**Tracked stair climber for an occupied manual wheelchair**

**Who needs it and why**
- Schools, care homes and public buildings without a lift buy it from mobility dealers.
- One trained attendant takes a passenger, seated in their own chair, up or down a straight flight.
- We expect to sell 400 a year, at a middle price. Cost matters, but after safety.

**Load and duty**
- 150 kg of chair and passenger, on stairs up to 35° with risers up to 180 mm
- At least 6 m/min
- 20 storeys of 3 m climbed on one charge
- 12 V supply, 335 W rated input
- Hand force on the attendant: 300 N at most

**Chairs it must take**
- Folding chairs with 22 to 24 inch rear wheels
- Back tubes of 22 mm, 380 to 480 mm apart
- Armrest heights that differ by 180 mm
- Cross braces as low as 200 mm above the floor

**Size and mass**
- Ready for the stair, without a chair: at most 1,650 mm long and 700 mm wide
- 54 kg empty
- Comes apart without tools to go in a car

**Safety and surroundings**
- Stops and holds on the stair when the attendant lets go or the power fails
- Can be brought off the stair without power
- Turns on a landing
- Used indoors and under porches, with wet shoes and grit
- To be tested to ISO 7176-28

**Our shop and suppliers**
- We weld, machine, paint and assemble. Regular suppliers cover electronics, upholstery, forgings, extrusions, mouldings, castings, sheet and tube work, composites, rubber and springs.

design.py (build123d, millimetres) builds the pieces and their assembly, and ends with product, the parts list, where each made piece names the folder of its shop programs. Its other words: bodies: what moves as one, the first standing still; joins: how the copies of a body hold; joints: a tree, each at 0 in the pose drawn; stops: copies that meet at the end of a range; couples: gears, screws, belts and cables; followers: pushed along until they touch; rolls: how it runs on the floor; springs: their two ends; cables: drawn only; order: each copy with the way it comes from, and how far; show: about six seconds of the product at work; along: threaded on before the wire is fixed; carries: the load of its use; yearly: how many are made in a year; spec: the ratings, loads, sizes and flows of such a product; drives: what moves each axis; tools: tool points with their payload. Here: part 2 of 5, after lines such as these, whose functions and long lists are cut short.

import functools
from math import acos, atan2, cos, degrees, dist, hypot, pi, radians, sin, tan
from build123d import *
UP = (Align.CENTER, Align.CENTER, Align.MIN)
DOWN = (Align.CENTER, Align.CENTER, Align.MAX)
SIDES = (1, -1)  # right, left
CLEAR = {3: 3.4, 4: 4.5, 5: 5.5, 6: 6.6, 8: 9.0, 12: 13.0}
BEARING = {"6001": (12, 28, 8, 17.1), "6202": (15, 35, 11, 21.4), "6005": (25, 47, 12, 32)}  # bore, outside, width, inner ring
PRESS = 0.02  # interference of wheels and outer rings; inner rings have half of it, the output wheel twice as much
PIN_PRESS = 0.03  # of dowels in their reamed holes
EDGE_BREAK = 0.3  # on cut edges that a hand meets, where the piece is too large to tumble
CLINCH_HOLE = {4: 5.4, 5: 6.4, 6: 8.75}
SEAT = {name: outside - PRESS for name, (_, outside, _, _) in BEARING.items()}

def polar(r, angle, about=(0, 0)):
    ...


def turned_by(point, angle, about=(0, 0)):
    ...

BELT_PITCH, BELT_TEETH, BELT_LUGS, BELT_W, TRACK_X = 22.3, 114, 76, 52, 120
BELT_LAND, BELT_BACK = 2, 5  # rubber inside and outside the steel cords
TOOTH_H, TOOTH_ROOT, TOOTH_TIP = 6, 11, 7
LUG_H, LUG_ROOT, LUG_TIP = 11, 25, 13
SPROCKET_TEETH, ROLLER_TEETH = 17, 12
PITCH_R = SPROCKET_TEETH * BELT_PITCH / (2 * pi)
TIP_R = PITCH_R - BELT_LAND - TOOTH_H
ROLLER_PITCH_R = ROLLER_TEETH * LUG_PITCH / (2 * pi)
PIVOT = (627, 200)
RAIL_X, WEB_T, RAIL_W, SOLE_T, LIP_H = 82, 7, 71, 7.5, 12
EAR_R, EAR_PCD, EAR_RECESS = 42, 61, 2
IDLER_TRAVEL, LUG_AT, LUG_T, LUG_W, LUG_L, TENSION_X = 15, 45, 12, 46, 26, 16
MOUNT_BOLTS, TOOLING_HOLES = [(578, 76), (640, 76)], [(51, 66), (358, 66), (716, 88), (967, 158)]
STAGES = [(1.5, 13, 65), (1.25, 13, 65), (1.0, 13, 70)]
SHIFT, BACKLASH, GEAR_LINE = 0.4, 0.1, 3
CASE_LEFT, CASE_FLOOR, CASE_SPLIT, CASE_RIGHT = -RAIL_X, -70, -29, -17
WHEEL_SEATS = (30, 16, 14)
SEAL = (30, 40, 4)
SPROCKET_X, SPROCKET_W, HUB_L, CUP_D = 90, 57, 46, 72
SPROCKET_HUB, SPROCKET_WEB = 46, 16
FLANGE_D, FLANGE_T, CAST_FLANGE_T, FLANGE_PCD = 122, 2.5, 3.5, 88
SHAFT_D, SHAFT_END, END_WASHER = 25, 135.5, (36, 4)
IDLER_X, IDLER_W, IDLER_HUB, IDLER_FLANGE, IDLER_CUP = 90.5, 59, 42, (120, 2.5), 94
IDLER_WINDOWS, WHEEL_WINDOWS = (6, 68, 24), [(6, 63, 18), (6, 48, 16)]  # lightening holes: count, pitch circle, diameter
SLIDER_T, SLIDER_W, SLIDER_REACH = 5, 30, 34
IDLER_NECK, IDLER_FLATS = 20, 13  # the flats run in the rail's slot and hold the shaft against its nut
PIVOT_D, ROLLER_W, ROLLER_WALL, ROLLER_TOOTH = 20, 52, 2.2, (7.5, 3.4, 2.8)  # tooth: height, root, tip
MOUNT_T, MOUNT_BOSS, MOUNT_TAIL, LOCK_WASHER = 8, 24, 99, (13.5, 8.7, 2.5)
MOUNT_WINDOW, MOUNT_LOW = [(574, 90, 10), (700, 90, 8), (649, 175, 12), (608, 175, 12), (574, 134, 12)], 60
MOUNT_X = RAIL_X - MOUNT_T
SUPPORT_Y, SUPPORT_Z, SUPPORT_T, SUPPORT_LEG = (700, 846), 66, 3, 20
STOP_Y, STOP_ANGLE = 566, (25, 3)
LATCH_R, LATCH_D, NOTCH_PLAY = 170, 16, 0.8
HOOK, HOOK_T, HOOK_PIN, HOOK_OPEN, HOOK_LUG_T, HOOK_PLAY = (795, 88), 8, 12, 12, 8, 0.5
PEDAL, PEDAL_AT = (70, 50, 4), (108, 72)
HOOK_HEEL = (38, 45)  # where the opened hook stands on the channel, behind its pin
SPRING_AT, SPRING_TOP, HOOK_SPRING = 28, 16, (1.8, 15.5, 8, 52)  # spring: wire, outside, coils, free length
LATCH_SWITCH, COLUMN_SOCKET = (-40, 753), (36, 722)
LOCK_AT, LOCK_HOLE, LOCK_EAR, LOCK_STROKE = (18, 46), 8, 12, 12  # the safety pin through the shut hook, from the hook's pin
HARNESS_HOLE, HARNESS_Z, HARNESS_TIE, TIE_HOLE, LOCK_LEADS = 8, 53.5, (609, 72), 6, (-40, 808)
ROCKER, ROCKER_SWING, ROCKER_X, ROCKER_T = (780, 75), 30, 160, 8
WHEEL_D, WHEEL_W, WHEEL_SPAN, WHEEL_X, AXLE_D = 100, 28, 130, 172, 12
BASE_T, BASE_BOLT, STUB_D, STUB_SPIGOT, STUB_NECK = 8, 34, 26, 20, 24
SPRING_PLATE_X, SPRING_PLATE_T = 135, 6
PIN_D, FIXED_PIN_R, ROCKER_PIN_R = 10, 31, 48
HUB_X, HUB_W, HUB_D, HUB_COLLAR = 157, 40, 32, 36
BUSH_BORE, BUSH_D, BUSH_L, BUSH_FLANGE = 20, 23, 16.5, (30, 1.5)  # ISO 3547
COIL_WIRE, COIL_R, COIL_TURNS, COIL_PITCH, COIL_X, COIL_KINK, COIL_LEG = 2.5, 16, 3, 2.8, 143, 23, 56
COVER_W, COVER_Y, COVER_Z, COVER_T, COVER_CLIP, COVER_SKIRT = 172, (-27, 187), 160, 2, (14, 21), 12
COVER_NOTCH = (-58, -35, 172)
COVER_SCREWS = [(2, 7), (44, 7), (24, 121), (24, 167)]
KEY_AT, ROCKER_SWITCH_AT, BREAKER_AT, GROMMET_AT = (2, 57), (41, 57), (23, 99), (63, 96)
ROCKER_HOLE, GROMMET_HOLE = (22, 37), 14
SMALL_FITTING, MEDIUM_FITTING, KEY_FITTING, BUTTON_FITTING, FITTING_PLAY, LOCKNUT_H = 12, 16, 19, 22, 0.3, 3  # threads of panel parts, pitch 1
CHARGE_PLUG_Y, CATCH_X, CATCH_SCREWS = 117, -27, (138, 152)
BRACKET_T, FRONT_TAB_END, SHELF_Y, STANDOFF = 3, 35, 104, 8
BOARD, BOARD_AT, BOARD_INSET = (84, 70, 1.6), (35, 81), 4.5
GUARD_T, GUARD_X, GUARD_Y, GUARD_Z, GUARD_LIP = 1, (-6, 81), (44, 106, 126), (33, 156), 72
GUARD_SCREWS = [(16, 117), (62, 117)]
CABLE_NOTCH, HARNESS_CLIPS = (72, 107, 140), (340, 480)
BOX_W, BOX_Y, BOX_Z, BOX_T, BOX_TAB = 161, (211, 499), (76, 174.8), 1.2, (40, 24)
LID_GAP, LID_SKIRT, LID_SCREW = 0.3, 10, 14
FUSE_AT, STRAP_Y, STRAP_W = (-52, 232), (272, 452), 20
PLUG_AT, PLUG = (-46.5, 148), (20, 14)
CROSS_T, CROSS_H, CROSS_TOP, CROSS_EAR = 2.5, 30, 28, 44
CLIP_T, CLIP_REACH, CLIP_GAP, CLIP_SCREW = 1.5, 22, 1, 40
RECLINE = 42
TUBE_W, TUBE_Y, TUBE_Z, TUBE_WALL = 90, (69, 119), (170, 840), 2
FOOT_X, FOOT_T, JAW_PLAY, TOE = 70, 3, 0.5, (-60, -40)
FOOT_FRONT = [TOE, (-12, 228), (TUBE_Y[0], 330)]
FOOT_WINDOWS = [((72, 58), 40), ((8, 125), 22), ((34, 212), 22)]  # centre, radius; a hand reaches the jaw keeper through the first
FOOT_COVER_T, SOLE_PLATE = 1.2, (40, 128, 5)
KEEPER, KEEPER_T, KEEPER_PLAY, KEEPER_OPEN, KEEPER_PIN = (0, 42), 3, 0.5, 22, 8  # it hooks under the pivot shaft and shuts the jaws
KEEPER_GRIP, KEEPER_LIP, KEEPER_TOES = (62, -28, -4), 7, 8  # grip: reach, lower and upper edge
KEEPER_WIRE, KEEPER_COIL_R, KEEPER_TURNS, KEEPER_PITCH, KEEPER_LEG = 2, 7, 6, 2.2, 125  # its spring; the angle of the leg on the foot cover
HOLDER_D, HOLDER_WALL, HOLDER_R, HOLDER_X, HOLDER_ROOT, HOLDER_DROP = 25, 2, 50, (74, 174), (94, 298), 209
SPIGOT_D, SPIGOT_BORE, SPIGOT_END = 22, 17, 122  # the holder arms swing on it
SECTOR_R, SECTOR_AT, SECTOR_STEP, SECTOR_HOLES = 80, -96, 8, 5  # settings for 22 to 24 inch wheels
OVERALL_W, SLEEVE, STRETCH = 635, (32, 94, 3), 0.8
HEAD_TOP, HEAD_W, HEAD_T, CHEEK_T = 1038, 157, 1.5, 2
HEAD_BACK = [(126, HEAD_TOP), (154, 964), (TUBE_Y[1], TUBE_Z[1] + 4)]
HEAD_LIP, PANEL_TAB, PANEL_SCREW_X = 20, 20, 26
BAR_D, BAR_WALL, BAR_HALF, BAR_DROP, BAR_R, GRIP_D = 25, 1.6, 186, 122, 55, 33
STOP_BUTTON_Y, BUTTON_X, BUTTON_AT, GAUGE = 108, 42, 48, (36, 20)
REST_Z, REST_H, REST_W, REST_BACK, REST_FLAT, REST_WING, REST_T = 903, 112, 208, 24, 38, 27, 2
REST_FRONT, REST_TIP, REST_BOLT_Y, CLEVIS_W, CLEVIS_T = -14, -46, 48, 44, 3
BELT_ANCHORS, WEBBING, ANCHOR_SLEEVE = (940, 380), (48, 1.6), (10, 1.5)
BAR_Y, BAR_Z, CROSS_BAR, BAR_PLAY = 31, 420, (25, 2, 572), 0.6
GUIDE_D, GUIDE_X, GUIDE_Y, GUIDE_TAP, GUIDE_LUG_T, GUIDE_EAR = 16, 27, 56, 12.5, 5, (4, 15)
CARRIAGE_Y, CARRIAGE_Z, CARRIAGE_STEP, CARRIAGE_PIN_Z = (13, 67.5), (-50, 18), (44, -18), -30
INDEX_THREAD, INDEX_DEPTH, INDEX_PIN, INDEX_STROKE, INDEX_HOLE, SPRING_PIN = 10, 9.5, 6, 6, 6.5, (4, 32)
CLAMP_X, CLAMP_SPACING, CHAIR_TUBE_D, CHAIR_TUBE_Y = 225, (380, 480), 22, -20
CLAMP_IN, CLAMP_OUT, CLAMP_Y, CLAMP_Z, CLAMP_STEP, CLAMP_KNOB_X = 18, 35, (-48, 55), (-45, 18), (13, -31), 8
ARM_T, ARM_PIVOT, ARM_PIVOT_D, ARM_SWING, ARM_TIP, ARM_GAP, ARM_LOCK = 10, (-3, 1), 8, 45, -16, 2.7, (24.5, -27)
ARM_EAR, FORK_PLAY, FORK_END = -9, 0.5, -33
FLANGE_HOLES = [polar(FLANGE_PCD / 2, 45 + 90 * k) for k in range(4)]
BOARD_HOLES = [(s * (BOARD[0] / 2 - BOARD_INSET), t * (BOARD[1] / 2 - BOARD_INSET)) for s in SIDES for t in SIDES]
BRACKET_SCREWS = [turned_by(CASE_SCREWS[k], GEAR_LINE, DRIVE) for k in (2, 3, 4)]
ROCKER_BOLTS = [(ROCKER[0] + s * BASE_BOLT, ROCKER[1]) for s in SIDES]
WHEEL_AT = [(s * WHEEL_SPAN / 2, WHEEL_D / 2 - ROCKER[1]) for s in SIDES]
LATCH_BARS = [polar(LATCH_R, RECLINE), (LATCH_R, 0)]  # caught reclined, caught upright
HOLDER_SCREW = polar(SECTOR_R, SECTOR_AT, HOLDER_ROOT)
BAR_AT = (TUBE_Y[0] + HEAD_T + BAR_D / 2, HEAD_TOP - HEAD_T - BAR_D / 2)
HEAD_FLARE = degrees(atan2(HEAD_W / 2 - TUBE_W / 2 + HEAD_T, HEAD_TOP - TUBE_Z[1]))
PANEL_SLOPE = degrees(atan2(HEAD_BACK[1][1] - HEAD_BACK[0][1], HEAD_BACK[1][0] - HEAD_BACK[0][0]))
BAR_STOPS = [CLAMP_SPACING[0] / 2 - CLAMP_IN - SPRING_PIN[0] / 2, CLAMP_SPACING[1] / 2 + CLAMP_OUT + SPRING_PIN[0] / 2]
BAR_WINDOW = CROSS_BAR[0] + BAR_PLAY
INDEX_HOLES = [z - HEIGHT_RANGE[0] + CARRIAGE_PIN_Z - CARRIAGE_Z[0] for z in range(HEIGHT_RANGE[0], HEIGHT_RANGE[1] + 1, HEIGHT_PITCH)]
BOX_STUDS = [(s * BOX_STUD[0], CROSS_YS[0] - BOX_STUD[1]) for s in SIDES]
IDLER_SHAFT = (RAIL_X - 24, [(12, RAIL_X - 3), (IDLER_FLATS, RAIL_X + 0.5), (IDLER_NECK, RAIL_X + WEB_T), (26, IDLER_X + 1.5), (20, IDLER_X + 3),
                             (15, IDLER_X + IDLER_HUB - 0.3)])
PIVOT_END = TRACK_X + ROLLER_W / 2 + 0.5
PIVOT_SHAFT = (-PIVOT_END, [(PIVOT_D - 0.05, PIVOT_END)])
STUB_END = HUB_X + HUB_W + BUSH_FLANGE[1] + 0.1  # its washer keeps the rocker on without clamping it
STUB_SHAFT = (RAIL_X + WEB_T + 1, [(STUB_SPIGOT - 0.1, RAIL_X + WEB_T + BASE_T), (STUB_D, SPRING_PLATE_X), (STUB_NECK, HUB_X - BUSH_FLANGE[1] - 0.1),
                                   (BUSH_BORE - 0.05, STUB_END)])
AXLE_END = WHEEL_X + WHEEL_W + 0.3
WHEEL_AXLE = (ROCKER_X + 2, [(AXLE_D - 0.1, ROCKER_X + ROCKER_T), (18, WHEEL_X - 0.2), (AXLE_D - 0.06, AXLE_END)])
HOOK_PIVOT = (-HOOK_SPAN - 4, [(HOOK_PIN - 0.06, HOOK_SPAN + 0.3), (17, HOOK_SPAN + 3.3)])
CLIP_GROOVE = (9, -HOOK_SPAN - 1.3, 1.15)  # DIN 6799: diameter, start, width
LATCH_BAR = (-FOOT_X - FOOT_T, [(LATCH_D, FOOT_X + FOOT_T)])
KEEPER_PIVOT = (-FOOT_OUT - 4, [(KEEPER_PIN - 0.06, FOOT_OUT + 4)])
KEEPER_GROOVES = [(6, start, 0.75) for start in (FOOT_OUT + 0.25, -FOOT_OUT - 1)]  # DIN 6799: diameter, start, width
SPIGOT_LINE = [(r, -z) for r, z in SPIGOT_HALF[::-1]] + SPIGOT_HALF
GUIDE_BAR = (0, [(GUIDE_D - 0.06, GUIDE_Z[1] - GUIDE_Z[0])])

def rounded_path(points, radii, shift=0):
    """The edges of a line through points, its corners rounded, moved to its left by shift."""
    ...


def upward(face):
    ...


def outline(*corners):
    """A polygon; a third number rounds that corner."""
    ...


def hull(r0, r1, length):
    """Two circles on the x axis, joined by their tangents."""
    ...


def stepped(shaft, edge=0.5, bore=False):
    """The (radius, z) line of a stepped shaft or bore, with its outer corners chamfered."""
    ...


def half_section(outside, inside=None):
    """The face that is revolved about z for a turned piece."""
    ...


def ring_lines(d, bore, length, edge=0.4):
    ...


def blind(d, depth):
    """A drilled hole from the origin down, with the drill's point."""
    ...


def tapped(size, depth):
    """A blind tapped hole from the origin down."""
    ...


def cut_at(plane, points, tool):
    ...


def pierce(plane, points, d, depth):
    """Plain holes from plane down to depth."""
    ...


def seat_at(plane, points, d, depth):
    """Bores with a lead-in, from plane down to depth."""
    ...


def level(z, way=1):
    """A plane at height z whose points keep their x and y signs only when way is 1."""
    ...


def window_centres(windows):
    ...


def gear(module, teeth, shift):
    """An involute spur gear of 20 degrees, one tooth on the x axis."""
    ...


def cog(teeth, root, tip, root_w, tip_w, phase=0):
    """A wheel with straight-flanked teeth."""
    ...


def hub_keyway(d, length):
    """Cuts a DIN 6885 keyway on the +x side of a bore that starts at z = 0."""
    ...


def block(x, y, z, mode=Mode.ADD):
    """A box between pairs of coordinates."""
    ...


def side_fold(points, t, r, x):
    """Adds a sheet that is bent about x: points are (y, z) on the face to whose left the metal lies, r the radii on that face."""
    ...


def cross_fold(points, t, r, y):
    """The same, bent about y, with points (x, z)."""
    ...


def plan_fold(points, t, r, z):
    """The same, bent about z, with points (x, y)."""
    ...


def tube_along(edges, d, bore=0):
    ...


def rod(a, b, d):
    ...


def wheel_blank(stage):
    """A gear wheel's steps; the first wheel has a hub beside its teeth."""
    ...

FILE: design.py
def gear_wheel(stage):
    module, _, teeth = STAGES[stage]
    *hub, (_, length) = wheel_blank(stage)[1]
    start = hub[0][1] if hub else 0
    with BuildPart() as wheel:
        extrude(level(start) * gear(module, teeth, -SHIFT), amount=length - start)
        for d, end in hub:
            revolve(half_section(stepped((0, [(d, end + 1)]), 0.4)), Axis.Z)
        revolve(half_section(stepped((0, [(WHEEL_SEATS[stage], length)]), bore=True)), Axis.Z, mode=Mode.SUBTRACT)
        hub_keyway(WHEEL_SEATS[stage], length)
        if stage < len(WHEEL_WINDOWS):
            pierce(level(length), window_centres(WHEEL_WINDOWS[stage]), WHEEL_WINDOWS[stage][2], length)
    return wheel.part


def make_output_wheel():
    return gear_wheel(0)


def make_second_wheel():
    return gear_wheel(1)


def make_first_wheel():
    return gear_wheel(2)


SEAL_SLEEVE = ring_lines(SEAL[0], SHAFT_D + 0.04, SPROCKET_X - RAIL_X - EAR_RECESS)


def make_seal_sleeve():
    with BuildPart() as sleeve:
        revolve(half_section(*SEAL_SLEEVE), Axis.Z)
    return sleeve.part


# Sprockets, idlers and rollers

SPROCKET_LAND = PITCH_R - BELT_LAND - 0.05  # the belt's land lies on the tips of the teeth, which sets the pitch


@functools.cache
def sprocket_casting(stock=0):
    """Its teeth are parallel; stock is left on their tips."""
    land, root = SPROCKET_LAND + stock, TIP_R - 0.8
    step = lambda r: 2 * pi * r / SPROCKET_TEETH
    at_root, at_land = step(root) - TOOTH_TIP * root / PITCH_R - 0.6, step(SPROCKET_LAND) - TOOTH_ROOT * SPROCKET_LAND / PITCH_R - 1
    teeth = cog(SPROCKET_TEETH, root, land, at_root, at_root + (at_land - at_root) * (land - root) / (SPROCKET_LAND - root))
    with BuildPart() as sprocket:
        with BuildSketch():
            Circle(FLANGE_D / 2)
        extrude(amount=CAST_FLANGE_T)
        extrude(level(CAST_FLANGE_T) * teeth, amount=SPROCKET_W - CAST_FLANGE_T)
        with BuildSketch(Plane.XZ) as cup:
            hub = SPROCKET_HUB / 2
            add(outline((0, SPROCKET_W), (0, HUB_L), (hub - 0.8, HUB_L), (hub, SPROCKET_WEB, 3), (CUP_D / 2 - 1.5, SPROCKET_WEB, 3),
                        (CUP_D / 2, SPROCKET_W)))
        revolve(cup.sketch, Axis.Z, mode=Mode.SUBTRACT)
    return sprocket.part


def make_sprocket():
    with BuildPart() as sprocket:
        add(sprocket_casting())
        seat_at(level(0, -1), [(0, 0)], SHAFT_D + 0.02, HUB_L)
        hub_keyway(SHAFT_D, HUB_L)
        cut_at(level(SPROCKET_W), FLANGE_HOLES, tapped(5, 12))
    return sprocket.part


def make_sprocket_flange():
    with BuildPart() as flange:
        with BuildSketch():
            Circle(FLANGE_D / 2)
            Circle(CUP_D / 2, mode=Mode.SUBTRACT)
            with Locations(*FLANGE_HOLES):
                Circle(CLEAR[5] / 2, mode=Mode.SUBTRACT)
        extrude(amount=FLANGE_T)
    return flange.part


def make_end_washer():
    with BuildPart() as washer:
        with BuildSketch():
            Circle(END_WASHER[0] / 2)
            Circle(CLEAR[8] / 2, mode=Mode.SUBTRACT)
        extrude(amount=END_WASHER[1])
    return washer.part


IDLER_SEATS = (3, IDLER_HUB - BEARING["6202"][2])  # where its two bearings start
IDLER_RIM, IDLER_TREAD = (0, [(IDLER_FLANGE[0], IDLER_W)]), round(2 * TIP_R - 0.1, 1)
IDLER_BORE = (0, [(SEAT["6202"], IDLER_SEATS[0] + BEARING["6202"][2]), (30, IDLER_SEATS[1]), (SEAT["6202"], IDLER_HUB), (IDLER_CUP, IDLER_W)])
IDLER_SPACER = ring_lines(20, 15.2, IDLER_SEATS[1] - IDLER_SEATS[0] - BEARING["6202"][2])


def make_idler():
    with BuildPart() as idler:
        revolve(half_section(stepped(IDLER_RIM, 0.3), stepped(IDLER_BORE, bore=True)), Axis.Z)
        with BuildSketch(level(IDLER_FLANGE[1])):
            Circle(IDLER_FLANGE[0])
            Circle(IDLER_TREAD / 2, mode=Mode.SUBTRACT)
        extrude(amount=IDLER_W - 2 * IDLER_FLANGE[1], mode=Mode.SUBTRACT)
        pierce(level(IDLER_HUB), window_centres(IDLER_WINDOWS), IDLER_WINDOWS[2], IDLER_HUB)
    return idler.part


def make_idler_spacer():
    with BuildPart() as spacer:
        revolve(half_section(*IDLER_SPACER), Axis.Z)
    return spacer.part


def make_idler_shaft():
    with BuildPart() as shaft:
        revolve(half_section(stepped(IDLER_SHAFT)), Axis.Z)
        for s in SIDES:
            block((-IDLER_NECK, IDLER_NECK), (s * IDLER_FLATS / 2, s * IDLER_NECK), (RAIL_X, RAIL_X + WEB_T), Mode.SUBTRACT)
        cut_at(level(IDLER_SHAFT[1][-1][1]), [(0, 0)], tapped(6, 14))
    return shaft.part


def make_tension_slider():
    """It lies on the rail at z = 0 with the idler shaft at its origin; the bolt draws on a nut welded behind its flange, with about 1 kN."""
    t = SLIDER_T
    with BuildPart() as slider:
        cross_fold([(-16, 0), (SLIDER_REACH, 0), (SLIDER_REACH, LUG_L + 2)], t, 2 * t, (-SLIDER_W / 2, SLIDER_W / 2))
        pierce(level(t), [(0, 0)], CLEAR[12] + 0.2, t)
        pierce(Plane.YZ.offset(SLIDER_REACH), [(0, TENSION_X)], CLEAR[8], t)
    return slider.part


ROLLER_ROOT = ROLLER_PITCH_R - BELT_BACK - LUG_H - 0.05
ROLLER_SPACER = ring_lines(27, PIVOT_D + 0.2, TRACK_X - ROLLER_W / 2 - RAIL_X - 0.3)


def make_hold_down_roller():
    height, root_w, tip_w = ROLLER_TOOTH
    half, wall = ROLLER_W / 2, ROLLER_WALL
    with BuildSketch(level(wall / 2)) as pockets:
        Circle(ROLLER_ROOT - wall)
        Circle(PIVOT_D / 2 + wall + 0.5, mode=Mode.SUBTRACT)
        with PolarLocations(0, 3, 180 / ROLLER_TEETH):
            Rectangle(2 * ROLLER_ROOT, wall - 0.2, mode=Mode.SUBTRACT)
        fillet(pockets.vertices(), 0.8)
    with BuildPart() as roller:
        extrude(cog(ROLLER_TEETH, ROLLER_ROOT, ROLLER_ROOT + height, root_w, tip_w), amount=half, taper=0.55)
        extrude(pockets.sketch, amount=half, taper=-0.55, mode=Mode.SUBTRACT)
        revolve(half_section([(PIVOT_D / 2 + 0.1, 0), (PIVOT_D / 2 + 0.35, half)]), Axis.Z, mode=Mode.SUBTRACT)
        mirror(about=Plane.XY)
    return roller.part


def make_roller_spacer():
    with BuildPart() as spacer:
        revolve(half_section(*ROLLER_SPACER), Axis.Z)
    return spacer.part


def make_pivot_shaft():
    with BuildPart() as shaft:
        revolve(half_section(stepped(PIVOT_SHAFT, 1)), Axis.Z)
        for s in SIDES:
            cut_at(level(s * PIVOT_END, s), [(0, 0)], tapped(8, 18))
    return shaft.part


# Mount and latch

STOP_Z = PIVOT[1] + TOE[1]


def make_mount_plate():
    y0, y1, low = STOP_Y - 10, SUPPORT_Y[1] + 6, SUPPORT_Z - SUPPORT_LEG
    with BuildPart() as plate:
        with BuildSketch():
            add(outline((y0, MOUNT_LOW, 6), (SUPPORT_Y[0] - 22, MOUNT_LOW, 10), (SUPPORT_Y[0] - 8, low, 6), (y1, low, 6), (y1, MOUNT_TAIL, 12),
                        (715, MOUNT_TAIL, 40),
                        (PIVOT[0] + MOUNT_BOSS - 8, PIVOT[1] + MOUNT_BOSS, 24), (PIVOT[0] - 44, PIVOT[1] + MOUNT_BOSS, 8), (y0, STOP_Z + 8, 20)))
            add(outline(*MOUNT_WINDOW), mode=Mode.SUBTRACT)
        extrude(amount=MOUNT_T)
        pierce(level(MOUNT_T), [HARNESS_TIE], TIE_HOLE, MOUNT_T)
        pierce(level(MOUNT_T), [PIVOT], PIVOT_D, MOUNT_T)
        pierce(level(MOUNT_T), MOUNT_BOLTS + ROCKER_BOLTS, 8, MOUNT_T)
    return plate.part


def make_support_channel():
    """The hard stop of the reclined column; z = 0 is its top."""
    y0, y1 = SUPPORT_Y
    with BuildPart() as channel:
        side_fold([(y1, -SUPPORT_LEG), (y1, 0), (y0, 0), (y0, -SUPPORT_LEG)], SUPPORT_T, 2 * SUPPORT_T, (-MOUNT_X, MOUNT_X))
        pierce(level(0), [LATCH_SWITCH], SMALL_FITTING + FITTING_PLAY, SUPPORT_T)
        pierce(level(0), [LOCK_LEADS], HARNESS_HOLE, SUPPORT_T)
        pierce(level(0), [COLUMN_SOCKET], MEDIUM_FITTING + FITTING_PLAY, SUPPORT_T)
        pierce(level(0), [(0, HOOK[0] + SPRING_AT)], 6, SUPPORT_T)  # for an unloaded screw that locates the spring
        pierce(Plane.XZ.offset(-y0), [(COLUMN_SOCKET[0], HARNESS_Z - SUPPORT_Z)], HARNESS_HOLE, SUPPORT_T)
    return channel.part


def make_stop_angle():
    """The upright column stands on it."""
    leg, t = STOP_ANGLE
    with BuildPart() as angle:
        extrude(outline((0, 0), (leg, 0), (leg, t), (t, t), (t, leg), (0, leg)), amount=MOUNT_X, both=True)
    return angle.part


def make_hook_lug():
    """Its ear is tapped M12 x 1: the right one takes the safety pin, the left one the switch that the pin presses."""
    drop, (y, z) = HOOK[1] - SUPPORT_Z, LOCK_AT
    with BuildPart() as lug:
        with BuildSketch():
            add(outline((-18, -drop), (18, -drop), (16, 18, 20), (y + LOCK_EAR + 5, z + LOCK_EAR, 10), (y - LOCK_EAR + 3, z + LOCK_EAR, 12),
                        (-14, 12, 20)))
            Circle(HOOK_PIN / 2, mode=Mode.SUBTRACT)
        extrude(amount=HOOK_LUG_T)
        pierce(level(HOOK_LUG_T), [LOCK_AT], SMALL_FITTING, HOOK_LUG_T)
    return lug.part


def make_hook():
    """Its notch takes either latch bar; the ramps above and below let it snap in, toe and heel are its stops."""
    drop = HOOK[1] - SUPPORT_Z
    y, z, jaw = PIVOT[0] + LATCH_R - HOOK[0], PIVOT[1] - HOOK[1], LATCH_D / 2 + NOTCH_PLAY
    heel = [turned_by((at, -drop), HOOK_OPEN) for at in HOOK_HEEL]
    nose, top, tab = y - 8, PEDAL_AT[1], 3.5
    with BuildPart() as hook:
        with BuildSketch():
            add(outline((-17, -drop), (-8, -drop), (-4, -17, 2), (14, -15, 4), (SPRING_AT - 10, SPRING_TOP, 2), (SPRING_AT - tab, SPRING_TOP),
                        (SPRING_AT - tab, SPRING_TOP - 7, 1), (SPRING_AT + tab, SPRING_TOP - 7, 1), (SPRING_AT + tab, SPRING_TOP),
                        (SPRING_AT + 10, SPRING_TOP, 2), *heel, (58, 22, 10), (PEDAL_AT[0] + 18, top - 14, 4), (PEDAL_AT[0] + 18, top),
                        (PEDAL_AT[0] - 18, top), (31, 36, 10), (31, z + 12, 10), (24, z + 32, 3), (14, z + 32, 3),
                        (nose, z + jaw + 3, 1), (nose, z + jaw), (y, z + jaw), (y, z - jaw), (nose, z - jaw), (nose, z - jaw - 3, 1),
                        (12, z - 42, 20), (2, 36, 30), (-15, 8, 14)))
            with Locations((y, z)):
                Circle(jaw, mode=Mode.SUBTRACT)
            Circle(HOOK_PIN / 2, mode=Mode.SUBTRACT)
        extrude(amount=HOOK_T / 2, both=True)
        pierce(level(HOOK_T / 2), [LOCK_AT], LOCK_HOLE, HOOK_T)
    return hook.part


def make_pedal():
    with BuildPart() as pedal:
        with BuildSketch():
            RectangleRounded(*PEDAL[:2], 8)
            with GridLocations(44, 20, 2, 2):
                Circle(4, mode=Mode.SUBTRACT)
        extrude(amount=PEDAL[2])
    return pedal.part


def grooved_pin(shaft, *grooves):
    with BuildPart() as pin:
        revolve(half_section(stepped(shaft)), Axis.Z)
        for d, start, width in grooves:
            revolve(half_section([(2 * d, start), (2 * d, start + width)], [(d / 2, start), (d / 2, start + width)]), Axis.Z, mode=Mode.SUBTRACT)
    return pin.part


def make_hook_pin():
    return grooved_pin(HOOK_PIVOT, CLIP_GROOVE)


HOOK_SPRING_L = HOOK[1] + SPRING_TOP - SUPPORT_Z


def make_hook_spring():
    wire, outside = HOOK_SPRING[:2]
    with BuildPart() as spring:
        Cylinder(outside / 2, HOOK_SPRING_L, align=UP)
        Hole(outside / 2 - wire)
    return spring.part


# Travel wheels

def make_rocker_base():
    with BuildPart() as base:
        with BuildSketch():
            add(outline((-BASE_BOLT - 13, -13, 10), (-18, -18, 10), (18, -18, 10), (BASE_BOLT + 13, -13, 10), (BASE_BOLT + 13, 13, 10),
                        (12, FIXED_PIN_R + 14, 10), (-12, FIXED_PIN_R + 14, 10), (-BASE_BOLT - 13, 13, 10)))
            Circle(STUB_SPIGOT / 2, mode=Mode.SUBTRACT)
        extrude(amount=BASE_T)
        pierce(level(BASE_T), [(s * BASE_BOLT, 0) for s in SIDES], CLEAR[8], BASE_T)
        pierce(level(BASE_T), [(0, FIXED_PIN_R)], PIN_D - PIN_PRESS, BASE_T)
    return base.part


def make_spring_plate():
    """Welded on the stub shaft, it backs up the fixed pin and keeps the centring spring beside the rocker."""
    with BuildPart() as plate:
        with BuildSketch():
            add(Rot(0, 0, 90) * hull(STUB_NECK / 2 + 6, PIN_D / 2 + 6, FIXED_PIN_R))
            Circle(STUB_NECK / 2 + 0.1, mode=Mode.SUBTRACT)
        extrude(amount=SPRING_PLATE_T)
        pierce(level(SPRING_PLATE_T), [(0, FIXED_PIN_R)], PIN_D - PIN_PRESS, SPRING_PLATE_T)
    return plate.part


def make_stub_shaft():
    with BuildPart() as shaft:
        revolve(half_section(stepped(STUB_SHAFT)), Axis.Z)
        cut_at(level(STUB_END), [(0, 0)], tapped(8, 18))
    return shaft.part


def make_rocker():
    """The fixed pin runs in its curved slot and ends the swing."""
    y, z = WHEEL_AT[0]
    play = degrees(0.5 / FIXED_PIN_R)
    with BuildPart() as rocker:
        with BuildSketch():
            add(outline((-y - 9, z - 19, 14), (-24, z + 3, 40), (24, z + 3, 40), (y + 9, z - 19, 14), (y + 19, z + 11, 14), (35, 14, 30),
                        (16, ROCKER_PIN_R + 13, 14), (-16, ROCKER_PIN_R + 13, 14), (-35, 14, 30), (-y - 19, z + 11, 14)))
            SlotArc(Edge.make_circle(FIXED_PIN_R, start_angle=90 - ROCKER_SWING + play, end_angle=90 + ROCKER_SWING - play), PIN_D + 1,
                    mode=Mode.SUBTRACT)
            Circle(HUB_D / 2 + 0.1, mode=Mode.SUBTRACT)
        extrude(amount=ROCKER_T)
        pierce(level(ROCKER_T), WHEEL_AT, AXLE_D, ROCKER_T)
        pierce(level(ROCKER_T), [(0, ROCKER_PIN_R)], PIN_D - PIN_PRESS, ROCKER_T)
    return rocker.part


HUB_RIM = (0, [(HUB_COLLAR, ROCKER_X - HUB_X), (HUB_D, HUB_W)])
HUB_BORE = (0, [(BUSH_D - PRESS, HUB_W)])


def make_rocker_hub():
    with BuildPart() as hub:
        revolve(half_section(stepped(HUB_RIM), stepped(HUB_BORE, bore=True)), Axis.Z)
    return hub.part


def make_wheel_axle():
    with BuildPart() as axle:
        revolve(half_section(stepped(WHEEL_AXLE)), Axis.Z)
        cut_at(level(AXLE_END), [(0, 0)], tapped(6, 14))
    return axle.part


LEG_X = (PIN_D + COIL_WIRE) / 2
COIL_START = degrees(atan2(COIL_KINK, LEG_X) + acos(COIL_R / hypot(LEG_X, COIL_KINK)))
COIL_ANGLE = 360 * COIL_TURNS + 540 - 2 * COIL_START
COIL_L = COIL_PITCH * COIL_ANGLE / 360
COIL_LEG_LINE, KINK_R = [(LEG_X, COIL_LEG), (LEG_X, COIL_KINK), polar(COIL_R, COIL_START)], 5.5


def make_centring_spring():
    """Its crossed legs straddle the fixed pin and the rocker's pin."""
    leg = rounded_path(COIL_LEG_LINE, KINK_R)
    other = [Pos(0, 0, COIL_L) * edge for edge in rounded_path([(-x, y) for x, y in COIL_LEG_LINE], KINK_R)]
    with BuildPart() as spring:
        with Locations((0, 0, COIL_L / 2)):
            Cylinder(COIL_R + COIL_WIRE / 2 + 0.02, COIL_L + COIL_WIRE + 0.04)
            Hole(COIL_R - COIL_WIRE / 2 - 0.02)
        add([tube_along(leg, COIL_WIRE), tube_along(other, COIL_WIRE)])
    return spring.part


# Nose cover, electrics and battery case

def make_nose_cover():
    """z = 0 is its top."""
    half, (y0, y1), t = COVER_W / 2, COVER_Y, COVER_T
    top = level(0)
    with BuildPart() as cover:
        cross_fold([(half, -COVER_SKIRT), (half, 0), (-half, 0), (-half, -COVER_SKIRT)], t, 2 * t, (y0 + COVER_CLIP[1], y1))
        edge = half - 2 * t
        extrude(outline((-edge, y0 + COVER_CLIP[1]), (-half + COVER_CLIP[0], y0, 3), (half - COVER_CLIP[0], y0, 3),
                        (edge, y0 + COVER_CLIP[1])), amount=-t)
        block(COVER_NOTCH[:2], (COVER_NOTCH[2], y1), (-t, 0), Mode.SUBTRACT)
        with Locations(ROCKER_SWITCH_AT):
            Box(*ROCKER_HOLE, t, align=DOWN, mode=Mode.SUBTRACT)
        pierce(top, COVER_SCREWS, CLEAR[4], t)
        pierce(top, [(CATCH_X, y) for y in CATCH_SCREWS], CLEAR[3], t)
        for at, d in ((KEY_AT, KEY_FITTING + FITTING_PLAY), (BREAKER_AT, SMALL_FITTING + FITTING_PLAY), (GROMMET_AT, GROMMET_HOLE)):
            pierce(top, [at], d, t)
    return cover.part


BRACKET_TOP = COVER_Z - COVER_T
STANDOFF_D = 4.2


def make_electrics_bracket():
    """On the gear case, at x = 0: two tabs carry the nose cover, and a wing the control board and its splash guard."""
    t, r = BRACKET_T, 2 * BRACKET_T
    tabs = [(COVER_SCREWS[0][1] - 10, FRONT_TAB_END, COVER_SCREWS[1][0] + 10),
            (COVER_SCREWS[2][1] - 10, COVER_SCREWS[3][1] + 10, COVER_SCREWS[3][0] + 10)]
    z0, z1, edge = BOARD_AT[1] - BOARD[1] / 2 - 1, BOARD_AT[1] + BOARD[1] / 2 + 1, BRACKET_TOP - r - 3
    low = BRACKET_SCREWS[1]
    with BuildPart() as bracket:
        extrude(Plane.YZ * outline((tabs[0][0], edge), (tabs[0][0], 129, 4), (24, 126, 10), (48, 103, 20), (48, 50, 10), (low[0] - 9, low[1] + 6, 4),
                                   (low[0] - 9, low[1] - 8, 4), (low[0] + 12, low[1] - 8, 4), (SHELF_Y - r - 12, z0, 4), (SHELF_Y - r - 3, z0),
                                   (SHELF_Y - r - 3, z1 + 2), (SHELF_Y + 4, z1 + 2, 2), (124, 128, 10), (tabs[1][1], 128, 4), (tabs[1][1], edge),
                                   (CABLE_NOTCH[1], edge), (*CABLE_NOTCH[1:], 4), (*CABLE_NOTCH[::2], 4), (CABLE_NOTCH[0], edge)), amount=t)
        for y0, y1, reach in tabs:
            cross_fold([(reach - CASE_RIGHT, BRACKET_TOP), (0, BRACKET_TOP), (0, edge - 4)], t, r, (y0, y1))
        plan_fold([(BOARD_AT[0] + BOARD[0] / 2 + 1 - CASE_RIGHT, SHELF_Y), (0, SHELF_Y), (0, SHELF_Y - r - 6)], t, r, (z0, z1))
        sill = GUARD_Z[0] + GUARD_T
        side_fold([(SHELF_Y - t, z0 + 2), (SHELF_Y - t, sill), (GUARD_Y[2], sill)], t, r, (r + 10, BOARD_AT[0] + BOARD[0] / 2 + 1 - CASE_RIGHT))
        pierce(level(sill + t), [(x - CASE_RIGHT, y) for x, y in GUARD_SCREWS], CLINCH_HOLE[4], t)
        pierce(Plane.YZ.offset(t), BRACKET_SCREWS, CLEAR[5], t)
        pierce(level(BRACKET_TOP), [(x - CASE_RIGHT, y) for x, y in COVER_SCREWS], CLINCH_HOLE[4], t)
        pierce(Plane.XZ.offset(t - SHELF_Y), [(BOARD_AT[0] - CASE_RIGHT + u, BOARD_AT[1] + v) for u, v in BOARD_HOLES], STANDOFF_D, t)
    return bracket.part


def make_splash_guard():
    """It shuts the board's bay below, in front and toward the track; the slit along the gear case drains it."""
    t, r, (x0, x1), (front, back, end), (low, top) = GUARD_T, 2 * GUARD_T, GUARD_X, GUARD_Y, GUARD_Z
    with BuildPart() as guard:
        cross_fold([(x0, low), (x1, low), (x1, top)], t, r, (front + r + t, back))
        side_fold([(front, GUARD_LIP), (front, low), (end, low)], t, r, (x0, x1 - r - t))
        pierce(level(low + t), GUARD_SCREWS, CLEAR[4], t)
    return guard.part


def make_control_board():
    with BuildPart() as board:
        with BuildSketch():
            Rectangle(*BOARD[:2])
            with Locations(*BOARD_HOLES):
                Circle(1.6, mode=Mode.SUBTRACT)
        extrude(amount=BOARD[2])
    return board.part


BOX_L, BOX_H = BOX_Y[1] - BOX_Y[0], BOX_Z[1] - BOX_Z[0]
LID_SCREWS = [(0, LID_SCREW), (0, BOX_L - 2 * LID_SCREW - 2)]
KEEPER_SCREWS = [(CATCH_X, z - BOX_Z[0]) for z in (136, 146)]
STRAP_SCREWS = [(0, y - BOX_Y[0]) for y in STRAP_Y]


def make_battery_case():
    """The origin is under the middle of its front wall. Two studs in its floor drop into the front cross member."""
    t, r, half = BOX_T, 2 * BOX_T, BOX_W / 2
    with BuildPart() as case:
        cross_fold([(-half, BOX_H - 1.5), (-half, 0), (half, 0), (half, BOX_H - 1.5)], t, r, (r + t, BOX_L - r - t))
        side_fold([(0, BOX_H - r - t), (0, 0), (BOX_L, 0), (BOX_L, BOX_H - r - t)], t, r, (-half + r + t, half - r - t))
        side_fold([(BOX_TAB[1], BOX_H), (0, BOX_H), (0, BOX_H / 2)], t, r, (-BOX_TAB[0] / 2, BOX_TAB[0] / 2))
        side_fold([(BOX_L, BOX_H / 2), (BOX_L, BOX_H), (LID_SCREWS[1][1] - 10, BOX_H)], t, r, (-BOX_TAB[0] / 2, BOX_TAB[0] / 2))
        pierce(level(BOX_H), LID_SCREWS, CLINCH_HOLE[5], t)
        pierce(level(t), [(x, y - BOX_Y[0]) for x, y in BOX_STUDS], 5, t)
        pierce(Plane.XZ, KEEPER_SCREWS, CLEAR[3], t)
        block((PLUG_AT[0] - PLUG[0] / 2, PLUG_AT[0] + PLUG[0] / 2), (0, t),
              (PLUG_AT[1] - BOX_Z[0] - PLUG[1] / 2, PLUG_AT[1] - BOX_Z[0] + PLUG[1] / 2), Mode.SUBTRACT)
    return case.part


def make_battery_lid():
    """z = 0 is its underside."""
    t, r, out = BOX_T, 2 * BOX_T, LID_GAP + BOX_T
    half, top = BOX_W / 2 + out, level(t)
    with BuildPart() as lid:
        cross_fold([(half, t - LID_SKIRT), (half, t), (-half, t), (-half, t - LID_SKIRT)], t, r, (r + t - out, BOX_L + out - r - t))
        side_fold([(BOX_L + out, t - LID_SKIRT), (BOX_L + out, t), (-out, t), (-out, t - LID_SKIRT)], t, r, (-half + r + t, half - r - t))
        pierce(top, LID_SCREWS + STRAP_SCREWS, CLEAR[5], t)
        pierce(top, [(FUSE_AT[0], FUSE_AT[1] - BOX_Y[0])], SMALL_FITTING + FITTING_PLAY, t)
    return lid.part


def make_battery_clip():
    """The case, its front lifted off the studs, slides out from under it; the origin is on its front face, level with the case's floor."""
    t, half, top = CLIP_T, BOX_W / 2, BOX_H + BOX_T + CLIP_T + CLIP_GAP
    with BuildPart() as clip:
        side_fold([(t, 4), (t, top), (t - CLIP_REACH, top)], t, 2 * t, (-half, half))
        extrude(Plane.XZ * outline((-half, 4), (-CLIP_SCREW - 14, -12), (-CLIP_SCREW - 14, -CROSS_H, 4), (CLIP_SCREW + 14, -CROSS_H, 4),
                                   (CLIP_SCREW + 14, -12), (half, 4)), amount=-t)
        pierce(Plane.XZ, [(s * CLIP_SCREW, -CROSS_H * 2 / 3) for s in SIDES], CLEAR[5], t)
    return clip.part


# Column

def in_column(y, z):
    """A point of the side view, in the reclined column's frame."""
    return turned_by((y - PIVOT[0], z - PIVOT[1]), RECLINE)


TUBE_MID = sum(TUBE_Y) / 2
ANCHOR_Y = TUBE_MID + 6
PANEL_TAB_Z = TUBE_Z[1] - PANEL_TAB / 2 - 2


def make_column_tube():
    depth = TUBE_Y[1] - TUBE_Y[0]
    with BuildPart() as tube:
        with BuildSketch(Plane((0, TUBE_MID, TUBE_Z[0]))):
            RectangleRounded(TUBE_W, depth, 2 * TUBE_WALL)
            RectangleRounded(TUBE_W - 2 * TUBE_WALL, depth - 2 * TUBE_WALL, TUBE_WALL, mode=Mode.SUBTRACT)
        extrude(amount=TUBE_Z[1] - TUBE_Z[0])
        side = Plane.YZ.offset(TUBE_W / 2)
        pierce(side, [HOLDER_ROOT], SPIGOT_D, TUBE_W)
        pierce(side, [(ANCHOR_Y, BELT_ANCHORS[1])], ANCHOR_SLEEVE[0], TUBE_W)
        pierce(Plane.XZ.offset(TUBE_WALL - TUBE_Y[1]), [(s * PANEL_SCREW_X, PANEL_TAB_Z) for s in SIDES], CLINCH_HOLE[4], TUBE_WALL)
    return tube.part


def make_anchor_sleeve():
    """Welded through the column, it takes the squeeze of the safety belt's bolt."""
    d, wall = ANCHOR_SLEEVE
    with BuildPart() as sleeve:
        Cylinder(d / 2, TUBE_W)
        Hole(d / 2 - wall)
    return sleeve.part

def make_foot_plate():
    """Its jaw drops over the pivot shaft; the heel rests on the support channel, the toe on the stop angle."""
    jaw, (top_y, top_z) = PIVOT_D / 2 + JAW_PLAY / 2, FOOT_FRONT[2]
    with BuildPart() as plate:
        with BuildSketch():
            add(outline((*TOE, 2), (-jaw - 4, TOE[1]), (-jaw, TOE[1] + 10), (-jaw, 0), (jaw, 0), (jaw, TOE[1] + 10), (jaw + 4, TOE[1]),
                        (34, TOE[1], 6), (120, -20, 40), (*in_column(738, SUPPORT_Z), 6), (*in_column(772, SUPPORT_Z), 8),
                        (146, 122, 40), (SOLE_PLATE[1] + 8, TUBE_Z[0], 40), (TUBE_Y[1] + 4, top_z, 20), (top_y, top_z, 6), (*FOOT_FRONT[1], 6)))
            Circle(jaw, mode=Mode.SUBTRACT)
            for at, r in FOOT_WINDOWS:
                with Locations(at):
                    Circle(r, mode=Mode.SUBTRACT)
            with Locations(*LATCH_BARS):
                Circle(LATCH_D / 2 + 0.1, mode=Mode.SUBTRACT)
            with Locations(HOLDER_ROOT):
                Circle(SPIGOT_D / 2 + 0.15, mode=Mode.SUBTRACT)
        extrude(amount=FOOT_T)
        pierce(level(FOOT_T), [KEEPER], KEEPER_PIN + 0.25, FOOT_T)
        pierce(level(FOOT_T), [HOLDER_SCREW], CLINCH_HOLE[6], FOOT_T)
    return plate.part


COVER_WAY = degrees(atan2(FOOT_FRONT[1][1] - TOE[1], FOOT_FRONT[1][0] - TOE[0])) + 90  # from the keeper's pin square to the foot cover
COVER_GAP = (Vector(TOE) - Vector(KEEPER)).dot(Vector(polar(1, COVER_WAY))) - FOOT_COVER_T


def make_jaw_keeper():
    """Two hooks and a grip, about their pin. The shaft pulls in line with the pin, so no load opens them; their ramps snap over it as the
    column is docked, and their toes stop on the foot cover."""
    t, r, half, (reach, low, high) = KEEPER_T, 2.5 * KEEPER_T, FOOT_X - KEEPER_PLAY, KEEPER_GRIP
    throat = PIVOT_D / 2 + KEEPER_PLAY
    seat, root = -KEEPER[1] - throat, reach - r - 3
    toes = [turned_by((COVER_GAP, -KEEPER_TOES), COVER_WAY - KEEPER_OPEN), turned_by((COVER_GAP, KEEPER_TOES), COVER_WAY)]
    side = outline((-KEEPER_LIP, seat), (-KEEPER_LIP, seat - 3, 1), (throat + 1, seat - 21, 3), (throat + 12, seat - 21, 6), (throat + 18, seat, 20),
                   (throat + 18, low, 6), (root, low), (root, high), (8, 13, 12), (-14, 13, 12), *toes, (-8, -13, 12), (throat, -20, 8), (throat, seat, 6))
    with BuildPart() as keeper:
        plan_fold([(half, root - 2), (half, reach), (-half, reach), (-half, root - 2)], t, r, (low, high))
        for x in (half - t, -half):
            extrude(Plane.YZ.offset(x) * side, amount=t, dir=(1, 0, 0))
        pierce(Plane.YZ.offset(half), [(0, 0)], KEEPER_PIN + 0.25, 2 * half)
        block((-t / 2, t / 2), (reach - t, reach), (-KEEPER_COIL_R - KEEPER_WIRE / 2, high), Mode.SUBTRACT)  # for the spring's leg
    return keeper.part


def make_keeper_pin():
    return grooved_pin(KEEPER_PIVOT, *KEEPER_GROOVES)


KEEPER_COIL = 360 * KEEPER_TURNS + 180 - KEEPER_LEG
KEEPER_COIL_L = KEEPER_PITCH * KEEPER_COIL / 360
KEEPER_SLANT = radians(COVER_WAY - KEEPER_LEG)
KEEPER_LEGS = (KEEPER_GRIP[0] + 5, (COVER_GAP - (KEEPER_COIL_R + KEEPER_WIRE / 2) * sin(KEEPER_SLANT)) / cos(KEEPER_SLANT))
KEEPER_TIP = (*polar(KEEPER_LEGS[1], KEEPER_LEG, polar(KEEPER_COIL_R, KEEPER_LEG + 90)), -KEEPER_COIL_L)


def make_keeper_spring():
    """One leg lies in the notch of the keeper's grip, the other on the foot cover."""
    r, wire = KEEPER_COIL_R, KEEPER_WIRE
    with BuildPart() as spring:
        with Locations((0, 0, -KEEPER_COIL_L / 2)):
            Cylinder(r + wire / 2 + 0.02, KEEPER_COIL_L + wire + 0.04)
            Hole(r - wire / 2 - 0.02)
        add([rod((0, -r, 0), (KEEPER_LEGS[0], -r, 0), wire), rod((*polar(r, KEEPER_LEG + 90), -KEEPER_COIL_L), KEEPER_TIP, wire)])
    return spring.part


FOOT_COVER_ENDS = [Vector(corner) + (Vector(FOOT_FRONT[1]) - Vector(corner)).normalized() * back for corner, back in ((TOE, 3), (FOOT_FRONT[2], 2))]


def foot_cover_sheet():
    start, end = FOOT_COVER_ENDS
    with BuildPart() as sheet:
        side_fold([end, FOOT_FRONT[1], start], FOOT_COVER_T, 6, (-FOOT_X, FOOT_X))
    return sheet.part


def make_foot_cover():
    """Its sides are welded to the foot plates; the edges of its free lower end are broken."""
    with BuildPart() as cover:
        add(foot_cover_sheet())
        chamfer(cover.edges().filter_by(Axis.X).sort_by(Axis.Z)[:2], EDGE_BREAK)
    return cover.part


CABLE_HOLE = (22, TUBE_MID + 8)


def make_sole_plate():
    """It closes the tube's foot and ties the foot plates together."""
    y0, y1, t = SOLE_PLATE
    with BuildPart() as plate:
        block((-FOOT_X, FOOT_X), (y0, y1), (0, t))
        pierce(level(t), [CABLE_HOLE], GROMMET_HOLE, t)
    return plate.part


def make_latch_bar():
    with BuildPart() as bar:
        revolve(half_section(stepped(LATCH_BAR, 1)), Axis.Z)
    return bar.part


HOLDER_LINE = [(HOLDER_X[0], 0), (HOLDER_X[1], 0), (HOLDER_X[1], -HOLDER_DROP), (OVERALL_W / 2 - SLEEVE[2], -HOLDER_DROP)]
HANDLEBAR_LINE = [(-BAR_HALF, -BAR_DROP), (-BAR_HALF, 0), (BAR_HALF, 0), (BAR_HALF, -BAR_DROP)]


def make_holder_arm():
    with BuildPart() as arm:
        add(tube_along(rounded_path(HOLDER_LINE, HOLDER_R), HOLDER_D, HOLDER_D - 2 * HOLDER_WALL))
    return arm.part


def make_holder_spigot():
    """Welded through the column and its foot plates."""
    with BuildPart() as spigot:
        revolve(half_section(SPIGOT_LINE, [(SPIGOT_BORE / 2, s * SPIGOT_END) for s in SIDES[::-1]]), Axis.Z)
    return spigot.part


def make_holder_sector():
    """Welded on the holder arm; a knob through one of its holes sets the arm back by up to 115 mm for a larger wheel."""
    start, end, rim = SECTOR_AT + SECTOR_STEP, SECTOR_AT - SECTOR_STEP * SECTOR_HOLES, SECTOR_R + 11
    middle = (start + end) / 2
    with BuildPart() as sector:
        with BuildSketch():
            add(outline((*polar(27, middle + 135), 17), (*polar(27, middle - 135), 17), (*polar(rim, end), 8), (*polar(rim + 3, middle), 60),
                        (*polar(rim, start), 8)))
            Circle(HOLDER_D / 2 + 0.15, mode=Mode.SUBTRACT)
            with Locations(polar(0.58 * SECTOR_R, middle)):
                Circle(16, mode=Mode.SUBTRACT)
            with Locations(*[polar(SECTOR_R, SECTOR_AT - k * SECTOR_STEP) for k in range(SECTOR_HOLES)]):
                Circle(CLEAR[6] / 2, mode=Mode.SUBTRACT)
        extrude(amount=FOOT_T)
    return sector.part


def make_handlebar():
    with BuildPart() as bar:
        add(tube_along(rounded_path(HANDLEBAR_LINE, BAR_R), BAR_D, BAR_D - 2 * BAR_WALL))
    return bar.part


def head_half(z):
    """Half the head's inside width at height z."""
    return TUBE_W / 2 - HEAD_T + (z - TUBE_Z[1]) * tan(radians(HEAD_FLARE))


def flare():
    """Trims a sheet to the head's taper."""
    low, high = TUBE_Z[1] - 40, HEAD_TOP + 10
    extrude(Plane.XZ * outline((-head_half(low), low), (head_half(low), low), (head_half(high), high), (-head_half(high), high)), amount=-200,
            mode=Mode.INTERSECT)


PANEL = Plane((0, *HEAD_BACK[0]), (-1, 0, 0), (0, *polar(1, PANEL_SLOPE + 90)))  # the lip's outer face; its y runs up the slope
PANEL_SCREWS = [(s * (HEAD_W / 2 - 22), -HEAD_LIP + 8) for s in SIDES]


def make_head_shell():
    with BuildPart() as shell:
        side_fold([polar(HEAD_LIP, PANEL_SLOPE, HEAD_BACK[0]), HEAD_BACK[0], (TUBE_Y[0], HEAD_TOP), (TUBE_Y[0], TUBE_Z[1])], HEAD_T,
                  [2 * HEAD_T, BAR_D / 2 + HEAD_T], (-HEAD_W, HEAD_W))
        flare()
        pierce(level(HEAD_TOP), [(0, STOP_BUTTON_Y)], MEDIUM_FITTING + FITTING_PLAY, HEAD_T)
        pierce(PANEL, PANEL_SCREWS, CLINCH_HOLE[4], HEAD_T)
    return shell.part


def up_cheek(y, z):
    return (y, (z - TUBE_Z[1] - 0.3) / cos(radians(HEAD_FLARE)))


def make_head_cheek():
    """Its y runs up the slanted side of the head; the handlebar is welded into its seat."""
    seat = BAR_D / 2 + 0.25
    y, z = up_cheek(*BAR_AT)
    back = [up_cheek(p[0] + HEAD_T, p[1]) for p in HEAD_BACK]
    with BuildPart() as cheek:
        with BuildSketch():
            add(outline((TUBE_Y[0], 0), (TUBE_Y[1], 0), back[2], (*back[1], 5), (*back[0], 5), (y + seat, back[0][1]), (y + seat, z), (y, z),
                        (y, z - seat), (TUBE_Y[0], z - seat)))
            with Locations((y, z)):
                Circle(seat, mode=Mode.SUBTRACT)
            with Locations(up_cheek(ANCHOR_Y, BELT_ANCHORS[0])):
                Circle(CLEAR[6] / 2, mode=Mode.SUBTRACT)
        extrude(amount=CHEEK_T)
    return cheek.part


def make_control_panel():
    t = HEAD_T
    face = PANEL.offset(t)
    with BuildPart() as panel:
        side_fold([polar(3, PANEL_SLOPE, HEAD_BACK[0]), *HEAD_BACK[1:], (TUBE_Y[1], TUBE_Z[1] - PANEL_TAB)], t, [t, 2 * t], (-HEAD_W, HEAD_W))
        with Locations((0, 0, 2)):
            flare()
        pierce(face, PANEL_SCREWS, CLEAR[4], t)
        pierce(face, [(s * BUTTON_X, -BUTTON_AT) for s in SIDES], BUTTON_FITTING + FITTING_PLAY, t)
        with Locations(face.location * Pos(0, -BUTTON_AT)):
            Box(*GAUGE, t, align=DOWN, mode=Mode.SUBTRACT)
        pierce(Plane.XZ.offset(-TUBE_Y[1]), [(s * PANEL_SCREW_X, PANEL_TAB_Z) for s in SIDES], CLEAR[4], t)
    return panel.part


def rest_line(reach):
    """The back of the headrest plate, in plan."""
    return [polar(reach, -REST_WING, (REST_FLAT, REST_BACK)), (REST_FLAT, REST_BACK), (-REST_FLAT, REST_BACK),
            polar(reach, 180 + REST_WING, (-REST_FLAT, REST_BACK))]


def make_headrest_plate():
    with BuildPart() as plate:
        plan_fold(rest_line(58), REST_T, 6, (-REST_H / 2 + 12, REST_H / 2 - 12))
    return plate.part


def make_headrest_pad():
    back = rounded_path(rest_line((REST_W / 2 + 1 - REST_FLAT) / cos(radians(REST_WING))), 6, REST_T)
    a, b, tip = back[0] @ 0, back[-1] @ 1, REST_W / 2 - 3
    with BuildPart() as pad:
        with BuildSketch() as plan:
            add(upward(Face(Wire([*back, Edge.make_line(b, (-tip, REST_TIP - 4)),
                                  Edge.make_three_point_arc((-tip, REST_TIP - 4), (0, REST_FRONT), (tip, REST_TIP - 4)),
                                  Edge.make_line((tip, REST_TIP - 4), a)]))))
            fillet(plan.vertices().filter_by(lambda v: abs(v.X) > tip - 1), 7)
        extrude(amount=REST_H / 2, both=True)
        fillet(pad.edges().filter_by(lambda e: abs(e.center().Z) > REST_H / 2 - 0.1), 3.5)
    return pad.part


def make_headrest_bracket():
    """Welded to the head; its slots set the headrest's height."""
    half, t, front = CLEVIS_W / 2, CLEVIS_T, REST_BOLT_Y - 13
    with BuildPart() as bracket:
        plan_fold([(half, front), (half, TUBE_Y[0]), (-half, TUBE_Y[0]), (-half, front)], t, 2 * t, (-36, 36))
        with BuildSketch(Plane.YZ):
            with Locations((REST_BOLT_Y, 0)):
                SlotCenterToCenter(40, CLEAR[8], rotation=90)
        extrude(amount=half, both=True, mode=Mode.SUBTRACT)
    return bracket.part


def make_headrest_clevis():
    half, t, back = CLEVIS_W / 2 + CLEVIS_T, CLEVIS_T, REST_BOLT_Y + 13
    with BuildPart() as clevis:
        plan_fold([(-half, back), (-half, REST_BACK), (half, REST_BACK), (half, back)], t, 2 * t, (-20, 20))
        pierce(Plane.YZ.offset(half), [(REST_BOLT_Y, 0)], CLEAR[8], 2 * half)
    return clevis.part


REST_SPACER = (14, 2.5, CLEVIS_W - 2 * CLEVIS_T)  # tube: outside, wall, length


def make_headrest_spacer():
    d, wall, length = REST_SPACER
    with BuildPart() as spacer:
        Cylinder(d / 2, length)
        Hole(d / 2 - wall)
    return spacer.part


# Chair clamps

GUIDES = [(s * GUIDE_X, GUIDE_Y) for s in SIDES]


def make_guide_lug():
    """Welded to the column along both ears, and right across its front with a 3 mm fillet on the face away from the carriage."""
    (ear, reach), notch, front = GUIDE_EAR, TUBE_W / 2 + 0.3, GUIDE_Y - 12
    half, back = notch + ear, TUBE_Y[0] + reach
    with BuildPart() as lug:
        extrude(outline((-half, back, 2), (-half, front, 10), (half, front, 10), (half, back, 2), (notch, back), (notch, TUBE_Y[0], 3),
                        (-notch, TUBE_Y[0], 3), (-notch, back)), amount=GUIDE_LUG_T)
        pierce(level(GUIDE_LUG_T), GUIDES, CLEAR[6], GUIDE_LUG_T)
    return lug.part


def make_guide_bar():
    """The carriage's index pins drop into the row of holes on its +x side."""
    with BuildPart() as bar:
        revolve(half_section(stepped(GUIDE_BAR)), Axis.Z)
        cut_at(level(GUIDE_BAR[1][0][1]), [(0, 0)], tapped(6, GUIDE_TAP))
        cut_at(level(0, -1), [(0, 0)], tapped(6, GUIDE_TAP))
        cut_at(Plane.YZ.offset(GUIDE_D / 2), [(0, z) for z in INDEX_HOLES], blind(INDEX_HOLE, INDEX_STROKE + 0.5))
    return bar.part


def bar_window(length):
    """Cuts the square hole for the cross bar."""
    with Locations((0, BAR_Y, 0)):
        Box(2 * length, BAR_WINDOW, BAR_WINDOW, mode=Mode.SUBTRACT)


def make_carriage():
    """z = 0 is the middle of the cross bar, which is pinned in its window."""
    half, (low, high) = TUBE_W / 2, CARRIAGE_Z
    with BuildPart() as carriage:
        block((-half, half), CARRIAGE_Y, CARRIAGE_Z)
        block((-half, half), (CARRIAGE_Y[0], CARRIAGE_STEP[0]), (low, CARRIAGE_STEP[1]), Mode.SUBTRACT)
        bar_window(half)
        pierce(level(high), GUIDES, GUIDE_D, high - low)
        pierce(level(high), [(0, BAR_Y)], SPRING_PIN[0], high - low)
        for side in (half, -GUIDE_X):
            pierce(Plane.YZ.offset(side), [(GUIDE_Y, CARRIAGE_PIN_Z)], INDEX_THREAD, half - GUIDE_X)
    return carriage.part


BAR_PINS = [0, *[s * x for s in SIDES for x in BAR_STOPS]]


def make_cross_bar():
    side, wall, length = CROSS_BAR
    with BuildPart() as bar:
        with BuildSketch(Plane.YZ):
            RectangleRounded(side, side, 3)
            RectangleRounded(side - 2 * wall, side - 2 * wall, 3 - wall, mode=Mode.SUBTRACT)
        extrude(amount=length / 2, both=True)
        pierce(level(side / 2), [(x, 0) for x in BAR_PINS], SPRING_PIN[0], side)
    return bar.part


FINGER, SEAT_Y = CHAIR_TUBE_D / 2, CHAIR_TUBE_Y + CHAIR_TUBE_D / 2
FORK_X = -FINGER - FORK_PLAY
CLAMP_PLAN = [(-CLAMP_IN, FORK_END, 1.5), (FORK_X - 2, FORK_END, 1.5), (FORK_X, FORK_END + 6), (FORK_X, SEAT_Y, FINGER - 0.5), (FINGER, SEAT_Y, FINGER - 0.5),
              (FINGER, CLAMP_Y[0], 3), (CLAMP_OUT, CLAMP_Y[0], 10), (CLAMP_OUT, CLAMP_Y[1], 3), (-CLAMP_IN, CLAMP_Y[1], 3)]
ARM_FACE = CHAIR_TUBE_Y - CHAIR_TUBE_D / 2 - ARM_GAP
